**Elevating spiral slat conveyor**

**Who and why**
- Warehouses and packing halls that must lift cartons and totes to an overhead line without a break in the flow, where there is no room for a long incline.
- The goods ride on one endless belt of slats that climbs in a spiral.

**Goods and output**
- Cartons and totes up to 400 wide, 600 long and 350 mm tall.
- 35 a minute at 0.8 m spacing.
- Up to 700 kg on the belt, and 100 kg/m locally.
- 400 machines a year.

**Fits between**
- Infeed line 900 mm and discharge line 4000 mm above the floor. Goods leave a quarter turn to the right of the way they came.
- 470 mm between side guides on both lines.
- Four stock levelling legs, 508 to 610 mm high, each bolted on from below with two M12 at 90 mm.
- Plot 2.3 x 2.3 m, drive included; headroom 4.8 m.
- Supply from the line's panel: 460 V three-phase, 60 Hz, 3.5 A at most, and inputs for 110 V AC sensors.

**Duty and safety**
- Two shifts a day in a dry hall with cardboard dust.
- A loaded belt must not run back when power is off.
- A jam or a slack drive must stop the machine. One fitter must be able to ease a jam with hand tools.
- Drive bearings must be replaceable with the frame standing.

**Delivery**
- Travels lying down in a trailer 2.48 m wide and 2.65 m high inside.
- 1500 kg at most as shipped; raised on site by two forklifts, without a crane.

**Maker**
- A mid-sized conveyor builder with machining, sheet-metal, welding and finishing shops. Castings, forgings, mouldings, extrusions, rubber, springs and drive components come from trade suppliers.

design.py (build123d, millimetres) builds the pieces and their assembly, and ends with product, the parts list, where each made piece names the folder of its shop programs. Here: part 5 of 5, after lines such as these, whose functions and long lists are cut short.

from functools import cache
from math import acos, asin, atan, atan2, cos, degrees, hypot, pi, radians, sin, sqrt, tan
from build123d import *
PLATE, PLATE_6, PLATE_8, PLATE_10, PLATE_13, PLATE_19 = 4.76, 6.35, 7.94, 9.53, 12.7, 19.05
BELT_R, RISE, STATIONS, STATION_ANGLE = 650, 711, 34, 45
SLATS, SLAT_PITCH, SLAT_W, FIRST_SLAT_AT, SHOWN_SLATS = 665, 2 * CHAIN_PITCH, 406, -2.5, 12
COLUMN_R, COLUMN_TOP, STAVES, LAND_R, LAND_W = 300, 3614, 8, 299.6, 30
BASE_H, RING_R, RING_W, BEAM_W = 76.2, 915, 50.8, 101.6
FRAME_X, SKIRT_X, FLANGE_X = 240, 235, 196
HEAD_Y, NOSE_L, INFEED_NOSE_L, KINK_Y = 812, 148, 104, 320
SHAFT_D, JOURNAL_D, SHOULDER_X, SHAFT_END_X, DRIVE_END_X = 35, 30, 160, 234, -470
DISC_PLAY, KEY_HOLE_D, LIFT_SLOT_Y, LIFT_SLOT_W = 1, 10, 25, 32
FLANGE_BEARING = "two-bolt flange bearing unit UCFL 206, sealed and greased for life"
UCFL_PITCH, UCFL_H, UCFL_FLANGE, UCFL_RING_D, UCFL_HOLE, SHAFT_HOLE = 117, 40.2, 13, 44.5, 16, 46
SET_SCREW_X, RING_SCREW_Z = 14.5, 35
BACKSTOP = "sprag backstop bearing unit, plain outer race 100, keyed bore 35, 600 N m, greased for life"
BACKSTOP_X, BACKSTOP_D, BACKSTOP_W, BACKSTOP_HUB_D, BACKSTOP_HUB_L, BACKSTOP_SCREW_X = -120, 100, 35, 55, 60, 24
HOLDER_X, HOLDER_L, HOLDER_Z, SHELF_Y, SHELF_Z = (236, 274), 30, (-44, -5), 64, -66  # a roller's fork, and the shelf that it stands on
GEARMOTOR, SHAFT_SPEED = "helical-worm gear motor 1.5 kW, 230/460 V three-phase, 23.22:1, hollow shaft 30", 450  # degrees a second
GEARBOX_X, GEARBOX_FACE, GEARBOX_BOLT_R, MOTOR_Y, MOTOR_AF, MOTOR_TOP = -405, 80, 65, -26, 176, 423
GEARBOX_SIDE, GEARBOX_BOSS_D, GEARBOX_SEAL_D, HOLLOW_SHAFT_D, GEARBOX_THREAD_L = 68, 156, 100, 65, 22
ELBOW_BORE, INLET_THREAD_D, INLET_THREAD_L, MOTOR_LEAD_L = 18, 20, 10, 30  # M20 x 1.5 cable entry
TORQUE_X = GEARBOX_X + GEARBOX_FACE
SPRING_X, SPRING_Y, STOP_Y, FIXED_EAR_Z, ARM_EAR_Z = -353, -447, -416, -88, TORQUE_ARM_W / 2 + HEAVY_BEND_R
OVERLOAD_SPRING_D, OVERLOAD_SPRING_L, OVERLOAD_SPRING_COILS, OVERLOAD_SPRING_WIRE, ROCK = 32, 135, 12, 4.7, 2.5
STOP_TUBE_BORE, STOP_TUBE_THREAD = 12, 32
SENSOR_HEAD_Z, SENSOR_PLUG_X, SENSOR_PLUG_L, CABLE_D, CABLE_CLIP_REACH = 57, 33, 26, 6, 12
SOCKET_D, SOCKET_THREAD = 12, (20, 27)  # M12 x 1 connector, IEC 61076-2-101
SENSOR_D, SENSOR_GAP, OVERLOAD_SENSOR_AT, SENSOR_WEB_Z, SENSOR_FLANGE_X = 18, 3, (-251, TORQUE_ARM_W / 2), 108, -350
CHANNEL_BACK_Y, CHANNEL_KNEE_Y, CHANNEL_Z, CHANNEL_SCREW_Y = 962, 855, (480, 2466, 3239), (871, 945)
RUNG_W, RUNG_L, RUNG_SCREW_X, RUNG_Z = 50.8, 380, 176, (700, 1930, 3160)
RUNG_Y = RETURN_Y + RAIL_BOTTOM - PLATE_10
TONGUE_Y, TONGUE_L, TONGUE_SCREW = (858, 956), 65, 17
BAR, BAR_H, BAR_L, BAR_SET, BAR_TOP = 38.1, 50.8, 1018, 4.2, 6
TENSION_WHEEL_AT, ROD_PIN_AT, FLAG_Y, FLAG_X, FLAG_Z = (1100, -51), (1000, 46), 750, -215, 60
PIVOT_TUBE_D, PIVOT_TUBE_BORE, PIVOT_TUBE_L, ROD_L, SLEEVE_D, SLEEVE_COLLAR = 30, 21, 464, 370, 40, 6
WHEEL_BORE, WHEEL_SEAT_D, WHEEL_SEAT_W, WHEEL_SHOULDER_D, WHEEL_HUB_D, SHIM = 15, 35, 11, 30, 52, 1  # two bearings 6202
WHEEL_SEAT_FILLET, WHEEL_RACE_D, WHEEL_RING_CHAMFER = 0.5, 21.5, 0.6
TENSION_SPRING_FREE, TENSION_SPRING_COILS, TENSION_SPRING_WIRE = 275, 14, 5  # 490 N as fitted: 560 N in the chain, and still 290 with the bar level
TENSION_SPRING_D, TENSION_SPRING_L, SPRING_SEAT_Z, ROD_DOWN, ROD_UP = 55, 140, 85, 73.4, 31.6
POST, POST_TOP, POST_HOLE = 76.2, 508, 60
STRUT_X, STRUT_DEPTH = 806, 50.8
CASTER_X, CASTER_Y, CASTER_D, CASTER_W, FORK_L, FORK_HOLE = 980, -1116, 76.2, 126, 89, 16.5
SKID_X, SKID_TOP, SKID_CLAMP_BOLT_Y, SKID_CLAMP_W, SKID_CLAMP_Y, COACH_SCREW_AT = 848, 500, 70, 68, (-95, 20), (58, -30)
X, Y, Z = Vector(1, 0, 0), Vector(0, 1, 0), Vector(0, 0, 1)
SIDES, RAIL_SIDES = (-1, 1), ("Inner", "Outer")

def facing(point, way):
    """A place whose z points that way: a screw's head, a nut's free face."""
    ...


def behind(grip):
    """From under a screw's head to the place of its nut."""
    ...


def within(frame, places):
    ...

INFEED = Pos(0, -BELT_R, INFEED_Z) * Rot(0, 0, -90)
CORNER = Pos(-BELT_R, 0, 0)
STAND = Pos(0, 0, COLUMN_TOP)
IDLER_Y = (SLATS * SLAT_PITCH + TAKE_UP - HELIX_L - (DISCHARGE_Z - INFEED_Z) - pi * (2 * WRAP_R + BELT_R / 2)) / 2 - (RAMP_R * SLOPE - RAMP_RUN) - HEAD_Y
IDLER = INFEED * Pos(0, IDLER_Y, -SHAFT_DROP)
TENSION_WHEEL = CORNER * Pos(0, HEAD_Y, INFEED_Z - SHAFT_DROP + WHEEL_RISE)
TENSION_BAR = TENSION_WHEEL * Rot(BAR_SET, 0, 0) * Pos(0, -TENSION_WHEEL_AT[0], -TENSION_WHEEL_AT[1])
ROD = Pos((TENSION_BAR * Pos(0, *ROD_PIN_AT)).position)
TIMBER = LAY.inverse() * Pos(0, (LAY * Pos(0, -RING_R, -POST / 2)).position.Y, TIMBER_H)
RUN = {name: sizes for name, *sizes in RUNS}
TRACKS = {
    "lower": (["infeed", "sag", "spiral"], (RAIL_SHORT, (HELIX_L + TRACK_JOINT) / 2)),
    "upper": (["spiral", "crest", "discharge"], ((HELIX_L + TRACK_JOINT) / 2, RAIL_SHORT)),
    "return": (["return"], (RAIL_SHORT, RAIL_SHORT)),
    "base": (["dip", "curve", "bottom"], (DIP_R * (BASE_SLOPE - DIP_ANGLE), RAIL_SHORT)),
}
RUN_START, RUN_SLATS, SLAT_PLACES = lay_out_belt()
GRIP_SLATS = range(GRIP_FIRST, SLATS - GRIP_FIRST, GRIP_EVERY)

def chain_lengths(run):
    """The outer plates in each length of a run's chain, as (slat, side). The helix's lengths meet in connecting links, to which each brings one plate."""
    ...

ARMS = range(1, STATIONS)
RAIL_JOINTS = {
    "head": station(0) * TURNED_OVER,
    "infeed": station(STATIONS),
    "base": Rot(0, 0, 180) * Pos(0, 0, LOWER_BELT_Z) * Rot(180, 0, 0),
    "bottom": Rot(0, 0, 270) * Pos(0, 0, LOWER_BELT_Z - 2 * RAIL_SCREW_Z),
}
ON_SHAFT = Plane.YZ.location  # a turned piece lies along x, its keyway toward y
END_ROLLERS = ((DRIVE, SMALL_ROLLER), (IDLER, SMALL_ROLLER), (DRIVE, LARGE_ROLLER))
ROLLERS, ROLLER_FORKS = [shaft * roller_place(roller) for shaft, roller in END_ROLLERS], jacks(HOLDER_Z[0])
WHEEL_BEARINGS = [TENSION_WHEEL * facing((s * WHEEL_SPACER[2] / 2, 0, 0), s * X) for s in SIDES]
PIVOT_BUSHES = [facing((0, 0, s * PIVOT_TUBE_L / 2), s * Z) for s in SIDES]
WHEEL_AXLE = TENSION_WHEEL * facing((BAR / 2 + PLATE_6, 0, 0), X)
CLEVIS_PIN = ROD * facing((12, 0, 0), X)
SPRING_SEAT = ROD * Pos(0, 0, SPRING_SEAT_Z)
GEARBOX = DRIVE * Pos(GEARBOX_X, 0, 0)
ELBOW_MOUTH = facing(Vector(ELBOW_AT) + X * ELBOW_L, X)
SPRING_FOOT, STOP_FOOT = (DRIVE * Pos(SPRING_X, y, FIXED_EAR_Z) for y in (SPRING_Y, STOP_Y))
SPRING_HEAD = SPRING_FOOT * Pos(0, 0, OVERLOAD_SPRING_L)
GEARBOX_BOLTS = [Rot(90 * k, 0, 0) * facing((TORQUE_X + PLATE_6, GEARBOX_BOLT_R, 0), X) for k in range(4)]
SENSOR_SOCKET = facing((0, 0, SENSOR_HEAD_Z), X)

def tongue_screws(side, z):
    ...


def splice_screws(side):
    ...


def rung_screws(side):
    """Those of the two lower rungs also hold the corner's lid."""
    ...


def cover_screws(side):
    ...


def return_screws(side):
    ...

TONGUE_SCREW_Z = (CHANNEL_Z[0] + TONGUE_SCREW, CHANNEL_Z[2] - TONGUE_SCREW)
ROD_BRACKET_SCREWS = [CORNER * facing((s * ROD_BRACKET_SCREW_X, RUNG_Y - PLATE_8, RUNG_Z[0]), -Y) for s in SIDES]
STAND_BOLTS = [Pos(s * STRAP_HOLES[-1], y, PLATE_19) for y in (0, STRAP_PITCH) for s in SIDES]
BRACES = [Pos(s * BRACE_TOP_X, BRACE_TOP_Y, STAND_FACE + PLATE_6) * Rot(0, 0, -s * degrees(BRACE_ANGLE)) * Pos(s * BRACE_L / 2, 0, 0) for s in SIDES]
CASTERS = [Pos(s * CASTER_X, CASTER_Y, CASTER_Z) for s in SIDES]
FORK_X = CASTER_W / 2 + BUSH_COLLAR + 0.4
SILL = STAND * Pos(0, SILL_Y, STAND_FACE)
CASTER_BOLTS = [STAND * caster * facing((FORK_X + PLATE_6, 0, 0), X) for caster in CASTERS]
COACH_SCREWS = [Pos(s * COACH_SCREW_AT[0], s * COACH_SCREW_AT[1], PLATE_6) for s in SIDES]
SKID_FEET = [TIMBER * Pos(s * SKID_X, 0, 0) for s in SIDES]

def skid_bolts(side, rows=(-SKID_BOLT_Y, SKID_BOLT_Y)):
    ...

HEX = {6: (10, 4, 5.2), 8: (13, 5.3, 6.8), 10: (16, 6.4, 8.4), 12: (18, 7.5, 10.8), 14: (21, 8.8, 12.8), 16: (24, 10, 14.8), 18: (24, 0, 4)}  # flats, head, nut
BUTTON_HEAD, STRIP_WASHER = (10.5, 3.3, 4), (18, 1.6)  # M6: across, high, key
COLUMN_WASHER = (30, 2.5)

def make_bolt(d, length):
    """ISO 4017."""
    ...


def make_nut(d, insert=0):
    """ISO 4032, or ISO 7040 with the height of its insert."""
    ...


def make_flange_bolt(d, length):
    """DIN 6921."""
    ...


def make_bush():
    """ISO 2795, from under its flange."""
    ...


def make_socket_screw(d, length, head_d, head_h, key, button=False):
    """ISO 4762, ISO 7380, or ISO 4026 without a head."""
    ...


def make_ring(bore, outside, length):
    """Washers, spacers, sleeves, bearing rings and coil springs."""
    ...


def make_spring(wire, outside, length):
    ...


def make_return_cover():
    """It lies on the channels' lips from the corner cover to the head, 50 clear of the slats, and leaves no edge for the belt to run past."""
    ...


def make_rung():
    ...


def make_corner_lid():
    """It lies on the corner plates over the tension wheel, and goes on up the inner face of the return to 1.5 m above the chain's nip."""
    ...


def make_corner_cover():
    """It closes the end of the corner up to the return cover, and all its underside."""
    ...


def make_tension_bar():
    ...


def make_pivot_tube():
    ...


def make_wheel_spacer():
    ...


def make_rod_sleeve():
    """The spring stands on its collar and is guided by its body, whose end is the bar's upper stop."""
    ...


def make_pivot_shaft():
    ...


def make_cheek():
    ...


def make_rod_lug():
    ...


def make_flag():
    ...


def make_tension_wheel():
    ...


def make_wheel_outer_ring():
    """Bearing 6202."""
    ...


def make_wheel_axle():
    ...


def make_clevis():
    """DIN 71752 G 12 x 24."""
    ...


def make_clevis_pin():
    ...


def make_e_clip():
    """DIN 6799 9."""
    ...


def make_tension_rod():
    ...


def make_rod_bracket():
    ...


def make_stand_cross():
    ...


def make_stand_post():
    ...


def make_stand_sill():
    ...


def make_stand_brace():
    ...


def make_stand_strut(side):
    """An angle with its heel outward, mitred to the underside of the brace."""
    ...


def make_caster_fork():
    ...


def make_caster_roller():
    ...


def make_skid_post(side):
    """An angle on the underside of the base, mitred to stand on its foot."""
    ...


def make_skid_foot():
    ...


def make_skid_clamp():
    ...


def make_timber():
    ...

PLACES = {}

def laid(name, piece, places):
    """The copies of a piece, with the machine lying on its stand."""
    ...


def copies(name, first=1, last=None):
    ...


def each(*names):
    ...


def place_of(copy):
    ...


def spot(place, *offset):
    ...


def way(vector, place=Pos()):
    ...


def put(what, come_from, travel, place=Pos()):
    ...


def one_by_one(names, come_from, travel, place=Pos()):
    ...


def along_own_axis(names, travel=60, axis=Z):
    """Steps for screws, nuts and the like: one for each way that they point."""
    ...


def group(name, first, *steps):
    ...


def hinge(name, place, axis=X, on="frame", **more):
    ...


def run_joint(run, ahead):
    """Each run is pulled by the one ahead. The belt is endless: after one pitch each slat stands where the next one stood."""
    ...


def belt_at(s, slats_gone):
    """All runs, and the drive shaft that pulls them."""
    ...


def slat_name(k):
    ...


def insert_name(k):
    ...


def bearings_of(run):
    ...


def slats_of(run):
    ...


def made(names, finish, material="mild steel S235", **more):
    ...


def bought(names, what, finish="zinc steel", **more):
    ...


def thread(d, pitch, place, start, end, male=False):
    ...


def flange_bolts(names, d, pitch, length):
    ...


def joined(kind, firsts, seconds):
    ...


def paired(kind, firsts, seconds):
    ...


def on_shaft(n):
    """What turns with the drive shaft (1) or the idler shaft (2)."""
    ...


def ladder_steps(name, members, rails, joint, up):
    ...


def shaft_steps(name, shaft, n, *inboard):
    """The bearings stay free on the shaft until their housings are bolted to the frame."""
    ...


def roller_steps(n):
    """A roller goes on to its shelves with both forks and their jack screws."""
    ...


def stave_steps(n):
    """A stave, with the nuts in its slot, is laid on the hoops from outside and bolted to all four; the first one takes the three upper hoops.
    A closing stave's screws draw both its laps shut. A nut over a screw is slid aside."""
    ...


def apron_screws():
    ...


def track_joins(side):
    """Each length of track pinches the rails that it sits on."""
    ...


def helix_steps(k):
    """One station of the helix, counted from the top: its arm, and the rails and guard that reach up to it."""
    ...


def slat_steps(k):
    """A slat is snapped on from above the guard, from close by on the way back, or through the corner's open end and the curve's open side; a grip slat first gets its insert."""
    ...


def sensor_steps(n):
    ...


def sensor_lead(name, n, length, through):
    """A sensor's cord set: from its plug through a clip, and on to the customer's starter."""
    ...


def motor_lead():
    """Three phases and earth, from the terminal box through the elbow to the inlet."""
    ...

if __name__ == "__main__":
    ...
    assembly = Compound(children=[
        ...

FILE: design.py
        *laid("Splice screw", make_bolt(8, 12), [CORNER * at for s in SIDES for at in splice_screws(s)]),  # Splice screw
        *laid("Tongue screw", make_bolt(8, 12), [CORNER * at for z in TONGUE_SCREW_Z for s in SIDES for at in tongue_screws(s, z)]),  # Tongue screw
        *laid("Rung", make_rung(), [CORNER * Pos(0, RUNG_Y, z) for z in RUNG_Z]),  # Rung
        *laid("Rung screw", make_bolt(8, 12), [CORNER * at for s in SIDES for at in rung_screws(s)]),  # Rung screw
        *laid("Corner lid", make_corner_lid(), [CORNER]),  # Corner lid
        *laid("Corner cover", make_corner_cover(), [CORNER]),  # Corner cover
        *laid("Return cover", make_return_cover(), [CORNER]),  # Return cover
        *laid("Cover screw", make_socket_screw(6, 8, *BUTTON_HEAD, True), [CORNER * at for s in SIDES for at in cover_screws(s) + return_screws(s)]),  # Cover screw
        *laid("Tension bar", make_tension_bar(), [TENSION_BAR]),  # Tension bar
        *laid("Pivot tube", make_pivot_tube(), [TENSION_BAR * ON_SHAFT]),  # Pivot tube
        *laid("Pivot bush", make_bush(), within(TENSION_BAR * ON_SHAFT, PIVOT_BUSHES)),  # Pivot bush
        *laid("Pivot shaft", make_pivot_shaft(), [TENSION_BAR * ON_SHAFT]),  # Pivot shaft
        *laid("Pivot screw", make_bolt(10, 25), [TENSION_BAR * facing((s * FRAME_X, 0, 0), s * X) for s in SIDES]),  # Pivot screw
        *laid("Wheel cheek", make_cheek(), [TENSION_BAR * Pos(s * (BAR + PLATE_6) / 2, 0, 0) for s in SIDES]),  # Wheel cheek
        *laid("Rod lug", make_rod_lug(), [TENSION_BAR * Pos(0, *ROD_PIN_AT)]),  # Rod lug
        *laid("Tension flag", make_flag(), [TENSION_BAR * Pos(0, FLAG_Y, 0)]),  # Tension flag
        *laid("Tension wheel", make_tension_wheel(), [TENSION_WHEEL * ON_SHAFT]),  # Tension wheel
        *laid("Wheel bearing inner ring", make_ring(WHEEL_BORE, WHEEL_RACE_D - 0.1, WHEEL_SEAT_W), WHEEL_BEARINGS),  # Wheel bearing inner ring
        *laid("Wheel bearing outer ring", make_wheel_outer_ring(), WHEEL_BEARINGS),  # Wheel bearing outer ring
        *laid("Wheel spacer", make_wheel_spacer(), [WHEEL_BEARINGS[0] * behind(0)]),  # Wheel spacer
        *laid("Wheel shim", make_ring(WHEEL_BORE + 0.1, 21, SHIM), [at * Pos(0, 0, WHEEL_SEAT_W) for at in WHEEL_BEARINGS]),  # Wheel shim
        *laid("Wheel axle", make_wheel_axle(), [WHEEL_AXLE]),  # Wheel axle
        *laid("Wheel nut", make_nut(12, 3.6), [WHEEL_AXLE * behind(BAR + 2 * PLATE_6)]),  # Wheel nut
        *laid("Clevis", make_clevis(), [ROD]),  # Clevis
        *laid("Clevis pin", make_clevis_pin(), [CLEVIS_PIN]),  # Clevis pin
        *laid("Clevis clip", make_e_clip(), [CLEVIS_PIN * behind(24.12)]),  # Clevis clip
        *laid("Tension rod", make_tension_rod(), [ROD * Pos(0, 0, 24 + ROD_L)]),  # Tension rod
        *laid("Rod nut", make_nut(12), [ROD * Pos(0, 0, 48)]),  # Rod nut
        *laid("Spring nut", make_nut(12, 3.6), [SPRING_SEAT * behind(SLEEVE_COLLAR)]),  # Spring nut
        *laid("Rod sleeve", make_rod_sleeve(), [SPRING_SEAT]),  # Rod sleeve
        *laid("Tension spring", make_spring(TENSION_SPRING_WIRE, TENSION_SPRING_D, TENSION_SPRING_L), [SPRING_SEAT]),  # Tension spring
        *laid("Rod bracket", make_rod_bracket(), [ROD]),  # Rod bracket
        *laid("Rod bracket screw", make_bolt(10, 20), ROD_BRACKET_SCREWS),  # Rod bracket screw
        *laid("Rod stop nut", make_nut(12, 3.6), [SPRING_SEAT * Pos(0, 0, TENSION_SPRING_L + PLATE_8 + ROD_DOWN)]),  # Rod stop nut
        *laid("Stand cross plate", make_stand_cross(), [STAND]),  # Stand cross plate
        *laid("Stand bolt", make_flange_bolt(16, 30), within(STAND, STAND_BOLTS)),  # Stand bolt
        *laid("Stand post", make_stand_post(), [STAND * Pos(0, 0, PLATE_19)]),  # Stand post
        *laid("Stand sill", make_stand_sill(), [SILL]),  # Stand sill
        *laid("Stand brace", make_stand_brace(), within(STAND, BRACES)),  # Stand brace
        *laid("Left stand strut", make_stand_strut(-1), [SILL * Pos(-STRUT_X, PLATE_6, -PLATE_6)]),  # Left stand strut
        *laid("Right stand strut", make_stand_strut(1), [SILL * Pos(STRUT_X, PLATE_6, -PLATE_6)]),  # Right stand strut
        *laid("Stand roller fork", make_caster_fork(), within(STAND, CASTERS)),  # Stand roller fork
        *laid("Stand roller", make_caster_roller(), [STAND * caster * ON_SHAFT for caster in CASTERS]),  # Stand roller
        *laid("Stand roller bush", make_bush(), [STAND * caster * facing((s * CASTER_W / 2, 0, 0), s * X) for caster in CASTERS for s in SIDES]),  # Stand roller bush
        *laid("Stand roller bolt", make_bolt(16, 170), CASTER_BOLTS),  # Stand roller bolt
        *laid("Stand roller nut", make_nut(16, 4.8), [at * behind(2 * (FORK_X + PLATE_6)) for at in CASTER_BOLTS]),  # Stand roller nut
        *laid("Left skid post", make_skid_post(-1), [Pos(POST / 2 - SKID_X, 0, 0)]),  # Left skid post
        *laid("Right skid post", make_skid_post(1), [Pos(SKID_X - POST / 2, 0, 0)]),  # Right skid post
        *laid("Skid bolt", make_bolt(12, 25), skid_bolts(-1) + skid_bolts(1)),  # Skid bolt
        *laid("Skid clamp", make_skid_clamp(), [Pos(SKID_X, SKID_CLAMP_BOLT_Y, BASE_H)]),  # Skid clamp
        *laid("Skid clamp bolt", make_bolt(12, 100), skid_bolts(1, [SKID_CLAMP_BOLT_Y])),  # Skid clamp bolt
        *laid("Skid foot", make_skid_foot(), SKID_FEET),  # Skid foot
        *laid("Coach screw", make_bolt(10, 70), [foot * screw for foot in SKID_FEET for screw in COACH_SCREWS]),  # Coach screw
        *laid("Timber", make_timber(), [TIMBER]),  # Timber
    ])

    chain = [name for name in PLACES if name.startswith("Chain")]
    tracks = [f"{side} {name} track" for name in TRACKS for side in RAIL_SIDES]
    rollers = {copy.lower().replace("-", " "): copy for copy in each("Small roller", "Large roller", "Stand roller")}
    bushes = {f"Stand roller-{n}": copies("Stand roller bush", 2 * n - 1, 2 * n) for n in (1, 2)}
    product = {
        "name": "Elevating spiral slat conveyor",
        "yearly": 400,
        "pieces": {
            **made("Base beam, Base half beam, Base ring, Ring boss, Outrigger, Column foot plate, Arm, Rail chair, Inner helix rail, Inner helix end rail, Outer helix rail, "
                   "Outer helix end rail, Inner curve rail, Outer curve rail, Top guard, Guard, Bottom guard, Guard tie, Inner guard, Inner guard tie, Head rail, "
                   "Infeed rail, Return rail, Base rail, Bottom rail, Cross member, Rung, Splice plate, Head inner plate, Head outer plate, Infeed inner plate, Infeed outer plate, Corner inner plate, "
                   "Corner outer plate, Head inner skirt, Head outer skirt, Infeed inner skirt, Infeed outer skirt, Lower inner channel, Upper inner channel, "
                   "Lower outer channel, Upper outer channel, Nose cover, Infeed cover, Corner lid, Corner cover, Tension bar, Pivot tube, Wheel cheek, Rod lug, "
                   "Tension flag, Rod bracket, Leg pad, Curve pan, Curve apron, Infeed pan, Return cover", "#b9baa6 paint"),
            **made("End hoop, Middle hoop, Column top plate, Saddle, Saddle box, Saddle end plate", "#bdbab6 paint"),
            **made("Column stave, Closing stave", "anodised aluminium", "aluminium 6063-T6"),
            **made("Arm slot nut, Saddle slot nut, Bearing nut plate, Small roller fork, Large roller fork, Yoke spacer, Spring cup, Sensor bracket, Wheel spacer, Rod sleeve, "
                   "Backstop lever", "zinc steel"),
            **made("Torque plate, Spring yoke", "yellow zinc steel"),
            **made("Stand roller", "blackened steel"),
            **made("Torque arm", "yellow zinc steel", threads=[thread(12, 1.75, Pos(SPRING_X - TORQUE_X, SPRING_Y, ARM_EAR_Z), 0, PLATE_6)]),
            **made("Stop tube", "zinc steel", threads=[thread(10, 1.5, Pos(), 0, STOP_TUBE_THREAD)]),
            **made("Drive shaft, Idler shaft, Sprocket, Tension wheel, Wheel axle, Pivot shaft", "blackened steel", "steel C45"),
            **made("Overload spring, Tension spring", "#4a3a34 paint", "spring steel"),
            **made("Level wear strip, Ramp wear strip", "#d9d9d0 plastic", "UHMW-PE"),
            **made("Slat, Grip slat, End disc", "black plastic", "PA6-GF30"),
            **made("Friction insert", "#8fb4d9 plastic", "rubber NBR"),
            **made("Stand cross plate, Stand post, Stand sill, Stand brace, Left stand strut, Right stand strut, Stand roller fork, Left skid post, Right skid post, "
                   "Skid foot, Skid clamp", "white paint"),
            **made("Timber", "pine", "pine"),
            **bought(", ".join(tracks), "extruded clip-on wear profile for 3/16 in bar, with a groove for 19 mm rollers, TPU 74 Shore D, from the coil", "dark grey plastic", material="TPU"),
            **bought(", ".join(chain), "side-bow roller chain ANSI 60, nickel-plated, with extended pins and sealed 626 and 6201 bearings", "nickel steel"),

            **bought("Gearmotor", GEARMOTOR, "#8f8d88 paint", grams=44000,
                     threads=[thread(12, 1.75, Pos(-GEARBOX_X, 0, 0) * at, -PLATE_6, -PLATE_6 - GEARBOX_THREAD_L) for at in GEARBOX_BOLTS]
                     + [thread(INLET_THREAD_D, 1.5, ELBOW_MOUTH, 0, -INLET_THREAD_L - 2)]),
            **bought("Power inlet", "male power receptacle 7/8 in, 3 pins and earth, 600 V 10 A, M20 x 1.5", "nickel steel", grams=45,
                     threads=[thread(INLET_THREAD_D, 1.5, Pos(), 0, -INLET_THREAD_L, True)]),
            **bought("Hollow shaft", GEARMOTOR, "steel", grams=3000),
            **bought("Shaft cap", "end cover 45 x 10, NBR", "#3a3a38 plastic", material="rubber NBR"),
            **bought("Bearing housing", FLANGE_BEARING, "dark grey paint", grams=600),
            **bought("Bearing insert", FLANGE_BEARING, "steel", grams=320, threads=[thread(6, 1, facing((0, 0, RING_SCREW_Z), Y), JOURNAL_D / 2, UCFL_RING_D / 2)]),
            **bought("Backstop", BACKSTOP, "blackened steel", grams=1450),
            **bought("Backstop hub", BACKSTOP, "steel", grams=650, threads=[thread(8, 1.25, facing((0, 0, BACKSTOP_SCREW_X), Y), SHAFT_D / 2, BACKSTOP_HUB_D / 2)]),
            **bought("Large roller, Large roller axle, Large spare roller", "conveyor roller 40 x 450, sealed ball bearings, sprung hexagon axle 11"),
            **bought("Small roller, Small roller axle, Small spare roller", "conveyor roller 30 x 450, sealed ball bearings, sprung hexagon axle 8"),
            **bought("Large roller clip", "P-clip 40 x 15 DIN 3016"),
            **bought("Small roller clip", "P-clip 30 x 15 DIN 3016"),
            **bought("Cable clip", "P-clip 6 x 12 DIN 3016"),
            **bought("Sensor", "inductive proximity sensor M18, flush, range 5, two-wire, normally open, 110 V AC", "#e0b020 plastic", grams=70,
                     threads=[thread(SENSOR_D, 1, Pos(), 0, SENSOR_HEAD_Z - 14, True), thread(SOCKET_D, 1, SENSOR_SOCKET, *SOCKET_THREAD, True)]),
            **bought("Outer sensor nut, Inner sensor nut", "sensor lock nut M18 x 1", "black plastic", threads=[thread(SENSOR_D, 1, Pos(), 0, 4)]),
            **bought("Sensor plug", "M12 angled cord plug with coupling nut, 4 pins, 250 V", "black plastic", grams=12, threads=[thread(SOCKET_D, 1, SENSOR_SOCKET, *SOCKET_THREAD)]),
            **bought("Wheel bearing inner ring, Wheel bearing outer ring", "BEARING 6202", "steel"),
            **bought("Wheel shim", "shim washer DIN 988 15 x 21 x 1", "steel"),
            **bought("Sprocket key, Backstop key", "parallel key ISO 773 A 10 x 8 x 40", "steel"),
            **bought("Motor key", "parallel key ISO 773 A 8 x 7 x 100", "steel"),
            **bought("Clevis", "clevis DIN 71752 G 12 x 24", threads=[thread(12, 1.75, Pos(), 24, 48)]),
            **bought("Clevis pin", "grooved clevis pin 12 x 28"),
            **bought("Clevis clip", "DIN6799 9"),
            **bought("Tension rod", f"ROD M12x{ROD_L}"),
            **bought("Coach screw", "hex head coach bolt DIN 571 10 x 70", threads=[thread(10, -4.5, Pos(), -PLATE_6, -70, True)]),
            **bought("Hoop screw", "ISO4762 M6x20"),
            **bought("Column foot screw", "ISO4762 M10x20"),
            **bought("Strip screw", "button head screw M6 x 14 with captive washer 18", threads=[thread(6, 1, Pos(), 0, STRIP_WASHER[1] - 14, True)]),
            **bought("Clip screw, Cover screw, Track screw", "ISO7380 M6x8"),
            **flange_bolts("Earth screw", 6, 1, 10),
            **bought("Bearing set screw", "ISO4026 M6x8", "blackened steel"),
            **bought("Backstop set screw", "ISO4026 M8x10", "blackened steel"),
            **bought("Sprocket set screw", "ISO4026 M8x12", "blackened steel"),
            **bought("Helix rail screw, Curve rail screw, Guard screw, Inner guard screw, Cross screw, Splice screw, Tongue screw, Rung screw, Sole screw, Nose screw, Sensor bracket screw", "ISO4017 M8x12"),
            **bought("Jack screw", "ISO4017 M8x40"),
            **bought("Yoke bolt", "ISO4017 M8x100"),
            **bought("Box screw", "ISO4017 M10x16"),
            **bought("Rod bracket screw", "ISO4017 M10x20"),
            **flange_bolts("Arm screw, Saddle screw", 10, 1.5, 25),
            **bought("Pivot screw, Shaft end screw", "ISO4017 M10x25"),
            **flange_bolts("Torque bolt", 10, 1.5, 30),
            **bought("Column bolt", "hexagon bolt ISO 10644 M10 x 45 with captive washer 30", threads=[thread(10, 1.5, Pos(), 0, COLUMN_WASHER[1] - 45, True)]),
            **bought("Release screw", "ISO4017 M10x80"),
            **bought("Stop bolt", "ISO4017 M10x200"),
            **bought("Bearing bolt", "ISO4017 M14x30"),
            **bought("Gearbox bolt, Spring pilot bolt, Skid bolt", "ISO4017 M12x25"),
            **bought("Adjusting bolt", "ISO4017 M12x80"),
            **bought("Skid clamp bolt", "ISO4017 M12x100"),
            **flange_bolts("Stand bolt", 16, 2, 30),
            **bought("Stand roller bolt", "hexagon bolt ISO 4014 M16 x 170", threads=[thread(16, 2, Pos(), -132, -170, True)]),
            **bought("Stand roller bush, Pivot bush", "oiled sintered bronze flanged bush ISO 2795 16 x 22 x 25", "bronze"),
            **bought("Upper jack nut, Lower jack nut", "ISO4032 M8"),
            **bought("Adjusting nut, Spring pilot nut, Rod nut", "ISO4032 M12"),
            **bought("Torque nut", "ISO7040 M10"),
            **bought("Stop nut", "flanged lock nut ISO 7043 M10", threads=[thread(10, 1.5, Pos(), 0, HEX[10][2])]),
            **bought("Wheel nut, Spring nut, Rod stop nut", "ISO7040 M12"),
            **bought("Stand roller nut", "ISO7040 M16"),
        },
        "bodies": {
            "frame": [],
            "drive shaft": [*on_shaft(1), *each("Drive shaft", "Backstop hub", "Backstop key", "Backstop set screw", "Hollow shaft", "Motor key", "Shaft end screw", "Shaft cap")],
            "idler shaft": [*on_shaft(2), "Idler shaft-1"],
            "torque arm": each("Gearmotor", "Power inlet", "Torque plate", "Gearbox bolt", "Torque arm", "Torque bolt", "Torque nut", "Spring cup", "Adjusting bolt", "Adjusting nut"),
            "tension bar": each("Tension bar", "Pivot tube", "Pivot bush", "Wheel cheek", "Rod lug", "Tension flag", "Wheel bearing inner ring", "Wheel spacer", "Wheel shim", "Wheel axle", "Wheel nut"),
            "tension wheel": each("Tension wheel", "Wheel bearing outer ring"),
            "tension rod": each("Clevis", "Clevis pin", "Clevis clip", "Tension rod", "Rod nut", "Spring nut", "Rod sleeve", "Rod stop nut"),
            **{name: [copy, *bushes.get(copy, [])] for name, copy in rollers.items()},
            **{f"belt {run}": [*bearings_of(run), *slats_of(run), *[insert_name(k) for k in RUN_SLATS[run] if k in GRIP_SLATS]] for run in RUN},
        },
        # All welds are MIG: fillets, but for the butts of the base ring and the chamfers of its bosses.
        # The tracks' legs are 0.5 closer than the rails are thick, and grip them by their own spring.
        # The staves interlock and are bolted to the hoops: M10 at 25 N m at the ends, M6 at 10 N m between. The helix ties them together by its 33 arms.
        # Jack screws (0.4 d), adjusting bolt (0.5 d and a lock nut) and stand bolts (0.7 d) carry under a tenth of what strips their threads.
        # All screws in tapped holes take medium thread locker, but for the earth screw.
        "joins": [
            *joined("weld", ["Base beam-1"], each("Base half beam", "Base ring")),
            *joined("weld", ["Column foot plate-1"], each("Base beam", "Base half beam")),
            *paired("weld", copies("Ring boss"), 2 * copies("Base ring")[::-1]),
            *paired("weld", 2 * copies("Base ring") + ["Base ring-1"], each("Base half beam", "Outrigger") + ["Base ring-2"]),
            *paired("weld", copies("End hoop"), each("Column foot plate", "Column top plate")),
            *paired("weld", copies("Leg pad"), sorted(2 * copies("Base ring"))),
            *joined("weld", ["Curve pan-1"], ["Base beam-1", "Base half beam-2", "Base ring-2"]),  # in stitches
            ["Infeed pan-1", "Infeed cover-1", "weld"],
            *paired("weld", copies("Rail chair"), [f"Cross member-{k}" for k in (1, 4, 9, 7)]),
            *joined("weld", ["Saddle box-1"], each("Saddle", "Saddle end plate")),
            *paired("weld", copies("Guard tie"), each("Head outer plate", "Infeed outer plate")),
            ["Inner guard tie-1", "Infeed inner plate-1", "weld"],
            *joined("weld", copies("Head rail"), copies("Cross member", 1, 3)),
            *joined("weld", copies("Infeed rail"), copies("Cross member", 4, 6)),
            *joined("weld", copies("Bottom rail"), copies("Cross member", 7, 8)),
            *joined("weld", each("Base rail", "Corner inner plate", "Corner outer plate"), copies("Cross member", 9)),
            *[join for name, chair in zip(RAIL_JOINTS, copies("Rail chair")) for join in joined("weld", copies(f"{name.title()} rail"), [chair])],
            *joined("weld", copies("Return rail"), copies("Rung")),
            *joined("weld", ["Tension bar-1"], each("Pivot tube", "Wheel cheek", "Rod lug", "Tension flag")),
            *joined("weld", ["Stand post-1"], each("Stand cross plate", "Stand sill", "Stand brace")),
            *joined("weld", ["Stand sill-1"], each("Stand brace", "Left stand strut", "Right stand strut", "Stand roller fork")),
            *paired("weld", each("Stand brace", "Skid foot"), each("Left stand strut", "Right stand strut", "Left skid post", "Right skid post")),
            *[join for side in RAIL_SIDES for join in track_joins(side)],
            ["Backstop lever-1", "Backstop-1", "clamp"],
            *[[slat_name(k), links, "snap"] for run in RUN for links, plates in zip(bearings_of(run), chain_lengths(run)) for k in dict(plates)],
            *paired("snap", copies("Friction insert"), copies("Grip slat")),
            *paired("clamp", each("Large roller clip", "Small roller clip"), each("Large spare roller", "Small spare roller")),
            *[join for roller, pair in bushes.items() for join in joined("press", pair, [roller])],
            *joined("press", copies("Pivot bush"), ["Pivot tube-1"]),
            *joined("press", copies("Wheel bearing outer ring"), ["Tension wheel-1"]),
            ["Shaft cap-1", "Hollow shaft-1", "press"],
        ],
        "joints": [
            hinge("torque arm", GEARBOX, range=[0, ROCK]),
            hinge("drive shaft", GEARBOX, -X, on="torque arm"),
            hinge("idler shaft", IDLER),
            hinge("tension bar", TENSION_BAR, range=[-BAR_SET, BAR_TOP - BAR_SET]),
            hinge("tension wheel", TENSION_WHEEL, -X, on="tension bar"),
            hinge("tension rod", ROD, on="tension bar"),
            *[hinge(name, place_of(copy), Z) for name, copy in rollers.items()],
            *[run_joint(run, ahead) for run, ahead in zip(RUN, [*RUN][1:] + [*RUN][:1])],
        ],
        "stops": [
            {"joint": "torque arm", "at": 0, "between": ["Torque arm-1", "Stop nut-1"]},
            {"joint": "torque arm", "at": ROCK, "between": ["Torque arm-1", "Stop tube-1"]},
            {"joint": "tension bar", "at": -BAR_SET, "between": ["Rod stop nut-1", "Rod bracket-1"]},
            {"joint": "tension bar", "at": BAR_TOP - BAR_SET, "between": ["Rod sleeve-1", "Rod bracket-1"]},
        ],
        "loops": [{"between": ["tension rod", "frame"], "type": "slot", "at": spot(SPRING_SEAT, 0, 0, TENSION_SPRING_L + PLATE_8 / 2), "axis": way(X), "along": way(Z)}],
        "couples": [
            {"follows": "idler shaft", "drive": "drive shaft", "ratio": 1, "between": ["Sprocket-2", "Sprocket-1"], "belt": "Chain-1"},
            {"follows": "tension wheel", "drive": "drive shaft", "between": ["Tension wheel-1", "Sprocket-1"], "belt": "Chain-1"},
        ],
        "springs": [
            {"copy": "Overload spring-1", "from": ["frame", spot(SPRING_FOOT)], "to": ["torque arm", spot(SPRING_HEAD)]},
            {"copy": "Tension spring-1", "from": ["tension rod", spot(SPRING_SEAT)], "to": ["frame", spot(SPRING_SEAT, 0, 0, TENSION_SPRING_L)]},
        ],
        # 1.5 kW at 1740 rpm through 23.22 : 1 at 86%: 165 N m at 75 rpm, so 2.5 kN in the chain at 0.52 m/s.
        # 816 kg of cartons ask 92 N m for the lift. The side bearings' drag compounds round the helix's 26 radians: with a rolling coefficient
        # of 0.012 on the hard track the shaft needs 132 N m, and 16 more to reach speed in 2 s. A side bearing then takes 300 N and sinks 0.06.
        # The motor has no brake: the Backstop holds the loaded belt when it stops.
        "drives": [{"joint": "drive shaft", "by": ["Gearmotor-1", "Hollow shaft-1"], "rated": 165, "peak": 330, "speed": SHAFT_SPEED, "brake": False}],
        "carries": [{"on": slats_of("spiral"), "newtons": 8000, "way": way(-Z)}],  # along the column, as the machine stands at work
        # Supplies, both from the line's control panel, which stands apart:
        # 230/460 V three-phase, 5.8/2.9 A, from its inverter to the Power inlet, and by the Motor cable to the gearmotor;
        # 110 V AC, 0.1 A, from two of its inputs to the sensors, by the Overload and Slack cord sets. Either sensor stops the inverter.
        # Fuses, motor protection, isolator and stop button are the panel's. The motor is earthed through its inlet, the frame at the Earth screw.
        "harnesses": [motor_lead(), sensor_lead("Overload", 1, 520, [(330, 15, 145), (120, 10, 60)]), sensor_lead("Slack", 2, 135, [])],
        "order": [
            {"put": ["Base beam-1"]},
            *along_own_axis(copies("Base half beam"), 50, X),
            *one_by_one(copies("Base ring"), Z, 100),
            put(each("Ring boss", "Leg pad"), -Z, 30),
            *along_own_axis(copies("Outrigger"), 50, X),
            group("column foot", "Column foot plate-1", put("End hoop-1", Z, 30)),
            *one_by_one(["@column foot", "Curve pan-1"], Z, 50),
            group("column top", "Column top plate-1", put("End hoop-2", -Z, 30)),
            *[step for n in (*range(0, STAVES, 2), *range(1, STAVES, 2)) for step in stave_steps(n)],
            # corner frame with the tensioner
            group("wheel", "Tension wheel-1", put(["Wheel bearing inner ring-1", "Wheel bearing outer ring-1"], -X, 30), put("Wheel spacer-1", X, 40),
                  put(["Wheel bearing inner ring-2", "Wheel bearing outer ring-2"], X, 30), *along_own_axis(copies("Wheel shim"), 20)),
            group("tensioner", "Tension bar-1", put("Pivot tube-1", X, 300), put("Wheel cheek-1", -X, 30), put("Wheel cheek-2", X, 30), put("Rod lug-1", Z, 50), put("Tension flag-1", -Z, 50),
                  put("@wheel", Y, 150), put("Wheel axle-1", X, 90), put("Wheel nut-1", -X, 30), *along_own_axis(copies("Pivot bush"), 30), put("Pivot shaft-1", X, 500),
                  put("Clevis-1", Z, 60), put("Clevis pin-1", X, 40), *along_own_axis(["Clevis clip-1"], 30, -X),
                  *one_by_one(each("Tension rod", "Rod nut", "Spring nut", "Rod sleeve", "Tension spring"), Z, ROD_L)),
            ladder_steps("base ladder", copies("Cross member", 9), copies("Base rail"), 3, -Z),
            group("corner", "Corner outer plate-1", put("@base ladder", X, 100), put("Corner inner plate-1", X, 100), put("@tensioner", Z, 300),
                  *along_own_axis(copies("Pivot screw")), *sensor_steps(2)),
            # infeed
            ladder_steps("bottom ladder", copies("Cross member", 7, 8), copies("Bottom rail"), 4, -Z),
            ladder_steps("infeed ladder", copies("Cross member", 4, 6), copies("Infeed rail"), 2, Z),
            shaft_steps("idler", "Idler shaft-1", 2),
            group("infeed", "Infeed outer plate-1", *one_by_one(["Guard tie-2", "@bottom ladder", "@infeed ladder"], -X, 100, INFEED), put("Infeed inner plate-1", -X, 100, INFEED),
                  put("Inner guard tie-1", X, 60, INFEED),
                  *along_own_axis(copies("Cross screw", 12)), put("@idler", Y, 300, INFEED), *along_own_axis(copies("Bearing bolt", 5)), put(copies("Bearing set screw", 3), Z, 100)),
            put("@infeed", Z, 100),
            put(each("Inner curve rail", "Outer curve rail"), -Z, 80),
            *along_own_axis(copies("Curve rail screw")[1::2], 30),
            put("@corner", Z, 100),
            *[{"put": copies("Sole screw", first, first + 3), "path": [way(Z * 18), way(Y * 1000, frame)]} for first, frame in ((1, CORNER), (5, INFEED))],
            *along_own_axis(copies("Curve rail screw")[::2], 30),
            put(each("Corner lid", "Rod bracket"), Z, ROD_L),
            put("Rod stop nut-1", Z, 110),  # it draws the bracket down on the spring
            # helix, from below
            *[step for k in reversed(ARMS) for step in helix_steps(k)],
            # return frame
            group("inner channel", "Lower inner channel-1", put("Splice plate-2", -X, 50), put("Upper inner channel-1", X, 50), *along_own_axis(copies("Splice screw", 11))),
            group("outer channel", "Lower outer channel-1", put("Splice plate-1", X, 50), put("Upper outer channel-1", -X, 50), *along_own_axis(copies("Splice screw", 1, 10))),
            *one_by_one(["@inner channel", "@outer channel"], Z, 100),
            *along_own_axis(copies("Tongue screw", 1, 4)),
            group("return ladder", copies("Rung"), put(copies("Return rail"), Y, 50)),
            put("@return ladder", Y, 200),
            *along_own_axis(each("Rung screw", "Rod bracket screw"), 25),
            # discharge
            group("saddle", "Saddle-1", *one_by_one(each("Saddle box", "Saddle end plate"), -X, 50)),
            ladder_steps("head ladder", copies("Cross member", 1, 3), copies("Head rail"), 1, Z),
            group("backstop", each("Backstop", "Backstop hub"), put("Backstop lever-1", -X, 60), *along_own_axis(["Release screw-1"], 90)),
            shaft_steps("drive", "Drive shaft-1", 1, put("Backstop key-1", Y, 20), put("@backstop", -X, 400), *along_own_axis(["Backstop set screw-1"])),
            group("head", "Head inner plate-1", put("@head ladder", -X, 100), group("head side", "Head outer plate-1", put("Guard tie-1", X, 60)), put("@head side", -X, 100),
                  *along_own_axis(copies("Cross screw", 1, 11)), {"put": ["@drive"], "path": [way(Y * LIFT_SLOT_Y), way(Z * 200)]},
                  *along_own_axis(copies("Bearing bolt", 1, 4)), put(copies("Bearing set screw", 1, 2), Z, 100), put("@saddle", X, 50), put(copies("Box screw"), -X, 25)),
            {"put": ["@head"], "path": [way(Z * (TONGUE_L + 2)), way(-X * 100), way(Z * 400)]},
            *along_own_axis(copies("Saddle screw", 1, 4) + copies("Tongue screw", 5), 40),
            {"put": copies("Saddle screw", 5), "path": [way(-X * 40), way(-Y * 50)]},
            *helix_steps(0),
            # belt
            {"put": each(*tracks), "in_place": "threaded"},  # fed along from the coil and pressed on by hand
            *along_own_axis(copies("Track screw"), 20),
            {"put": each(*chain), "in_place": "threaded"},
            put("Head inner skirt-1", Z, 250),
            put("Head outer skirt-1", -X, 45),
            put("Infeed inner skirt-1", -X, 45, INFEED),
            put("Infeed outer skirt-1", X, 45, INFEED),
            *along_own_axis(each("Level wear strip", "Ramp wear strip"), 200),
            *along_own_axis(copies("Strip screw"), 200),
            *[step for k in range(SLATS) for step in slat_steps(k)],
            *[step for n in range(len(END_ROLLERS)) for step in roller_steps(n)],
            put(["Nose cover-1", "Return cover-1"], Y, 60),
            group("infeed cover", "Infeed cover-1", put("Infeed pan-1", -Z, 40)),
            put("@infeed cover", Y, IDLER_Y + INFEED_NOSE_L, INFEED),
            put("Corner cover-1", Y, CHANNEL_BACK_Y),
            {"put": ["Curve apron-1"], "path": [way(-X - Y * 20), way(-Y * BELT_R)]},
            *along_own_axis(each("Nose screw", "Cover screw") + apron_screws(), 30),
            # gearmotor and overload arm
            put("Motor key-1", Y, 20),
            group("gearmotor", each("Gearmotor", "Hollow shaft"), put("Torque plate-1", X, 30), *along_own_axis(copies("Gearbox bolt")), put("Torque arm-1", -X, 30),
                  *along_own_axis(copies("Torque bolt")), *along_own_axis(copies("Torque nut"))),
            put(copies("Yoke spacer"), -X, 30),
            put("Spring yoke-1", -X, 30),
            *along_own_axis(copies("Yoke bolt"), 120),
            put("@gearmotor", -X, 200),
            *one_by_one(each("Shaft end screw", "Shaft cap", "Stop tube"), -X, 60),
            put("Stop bolt-1", -Z, 210),
            group("spring", "Overload spring-1", put("Spring cup-1", Z, 30), put("Spring pilot nut-1", -Z, 30)),
            put("@spring", -X, 60),  # it goes in free, with the arm swung back
            put("Spring pilot bolt-1", -Z, 40),
            group("adjuster", "Adjusting bolt-1", put("Adjusting nut-1", -Z, 50)),
            put("@adjuster", Z, 50),
            put("Stop nut-1", Z, 30),  # it draws the arm down on the spring, which is by then held at both ends
            put("Sensor bracket-1", Z, 100),
            *along_own_axis(copies("Sensor bracket screw"), 20),
            *sensor_steps(1),
            put(copies("Sensor plug"), -Z, 20),
            put("Power inlet-1", X, 30),
            put(copies("Cable clip"), -X, 30),
            *[step for size in ("Large", "Small") for step in (
                group(f"{size} spare", f"{size} spare roller-1", put(f"{size} roller clip-1", Y, 260)), put(f"@{size} spare", -Z, 100))],
            {"put": ["Clip screw-1"], "path": [way(X * 80), way(-Z * 200)]},
            *along_own_axis(copies("Clip screw", 2) + copies("Earth screw"), 20),
            # stand and skid
            *[group(roller, roller, *along_own_axis(pair, 30)) for roller, pair in bushes.items()],
            group("stand", "Stand post-1", put("Stand cross plate-1", -Z, 50), put("Stand sill-1", Z, 100), put(each("Left stand strut", "Right stand strut"), Y, 100), put(copies("Stand brace"), Z, 100),
                  put(copies("Stand roller fork"), -Y, 50), *one_by_one([f"@{roller}" for roller in bushes], -Y, 100),
                  *along_own_axis(copies("Stand roller bolt"), 200), *along_own_axis(copies("Stand roller nut"))),
            put("@stand", Z, 100),
            *along_own_axis(copies("Stand bolt")),
            *[group(f"{side} skid", f"{side} skid post-1", put(f"Skid foot-{n}", -Y, 30)) for n, side in ((1, "Left"), (2, "Right"))],
            *one_by_one(["@Left skid", "@Right skid"], -Z, 100),
            *along_own_axis(copies("Skid bolt")),
            put("Skid clamp-1", Z, 30),
            *along_own_axis(["Skid clamp bolt-1"], 120),
            put("Timber-1", -Z, 50, TIMBER),
            *along_own_axis(copies("Coach screw"), 80),
        ],
        "show": [step for k in range(SHOWN_SLATS) for step in (
            {"move": belt_at(SLAT_PITCH, k), "seconds": 0.5, "steady": True}, {"move": belt_at(0, k + 1), "seconds": 0.001, "steady": True})],
        "spec": {
            "size": [2370, 3845, 2111],  # as shipped
            "grams": 1230000,  # an estimate, with gearbox oil, stand and skid
            "volts": 460,
            "watts": 1500,
            "work": [{"drive": "drive shaft", "by": "motor", "out": "drive shaft", "travel": 360, "newtons": 140000, "rated": 165000}],  # the belt's pull as torque at the shaft
            "loads": [{"joint": "drive shaft", "newton_metres": 165}],
            "mates": [
                ["Drive shaft-1", "keyed shaft 30"],
                ["Sprocket-1", "keyed hub 35"],
                ["Head inner plate-1", "UCFL 206 frame"],
                ["Large roller fork-1", "roller frame", spot(ROLLERS[2], 0, 0, -HOLDER_X[0]), way(X)],
                ["Sensor bracket-1", "sensor M18 bracket"],
            ],
        },
    }
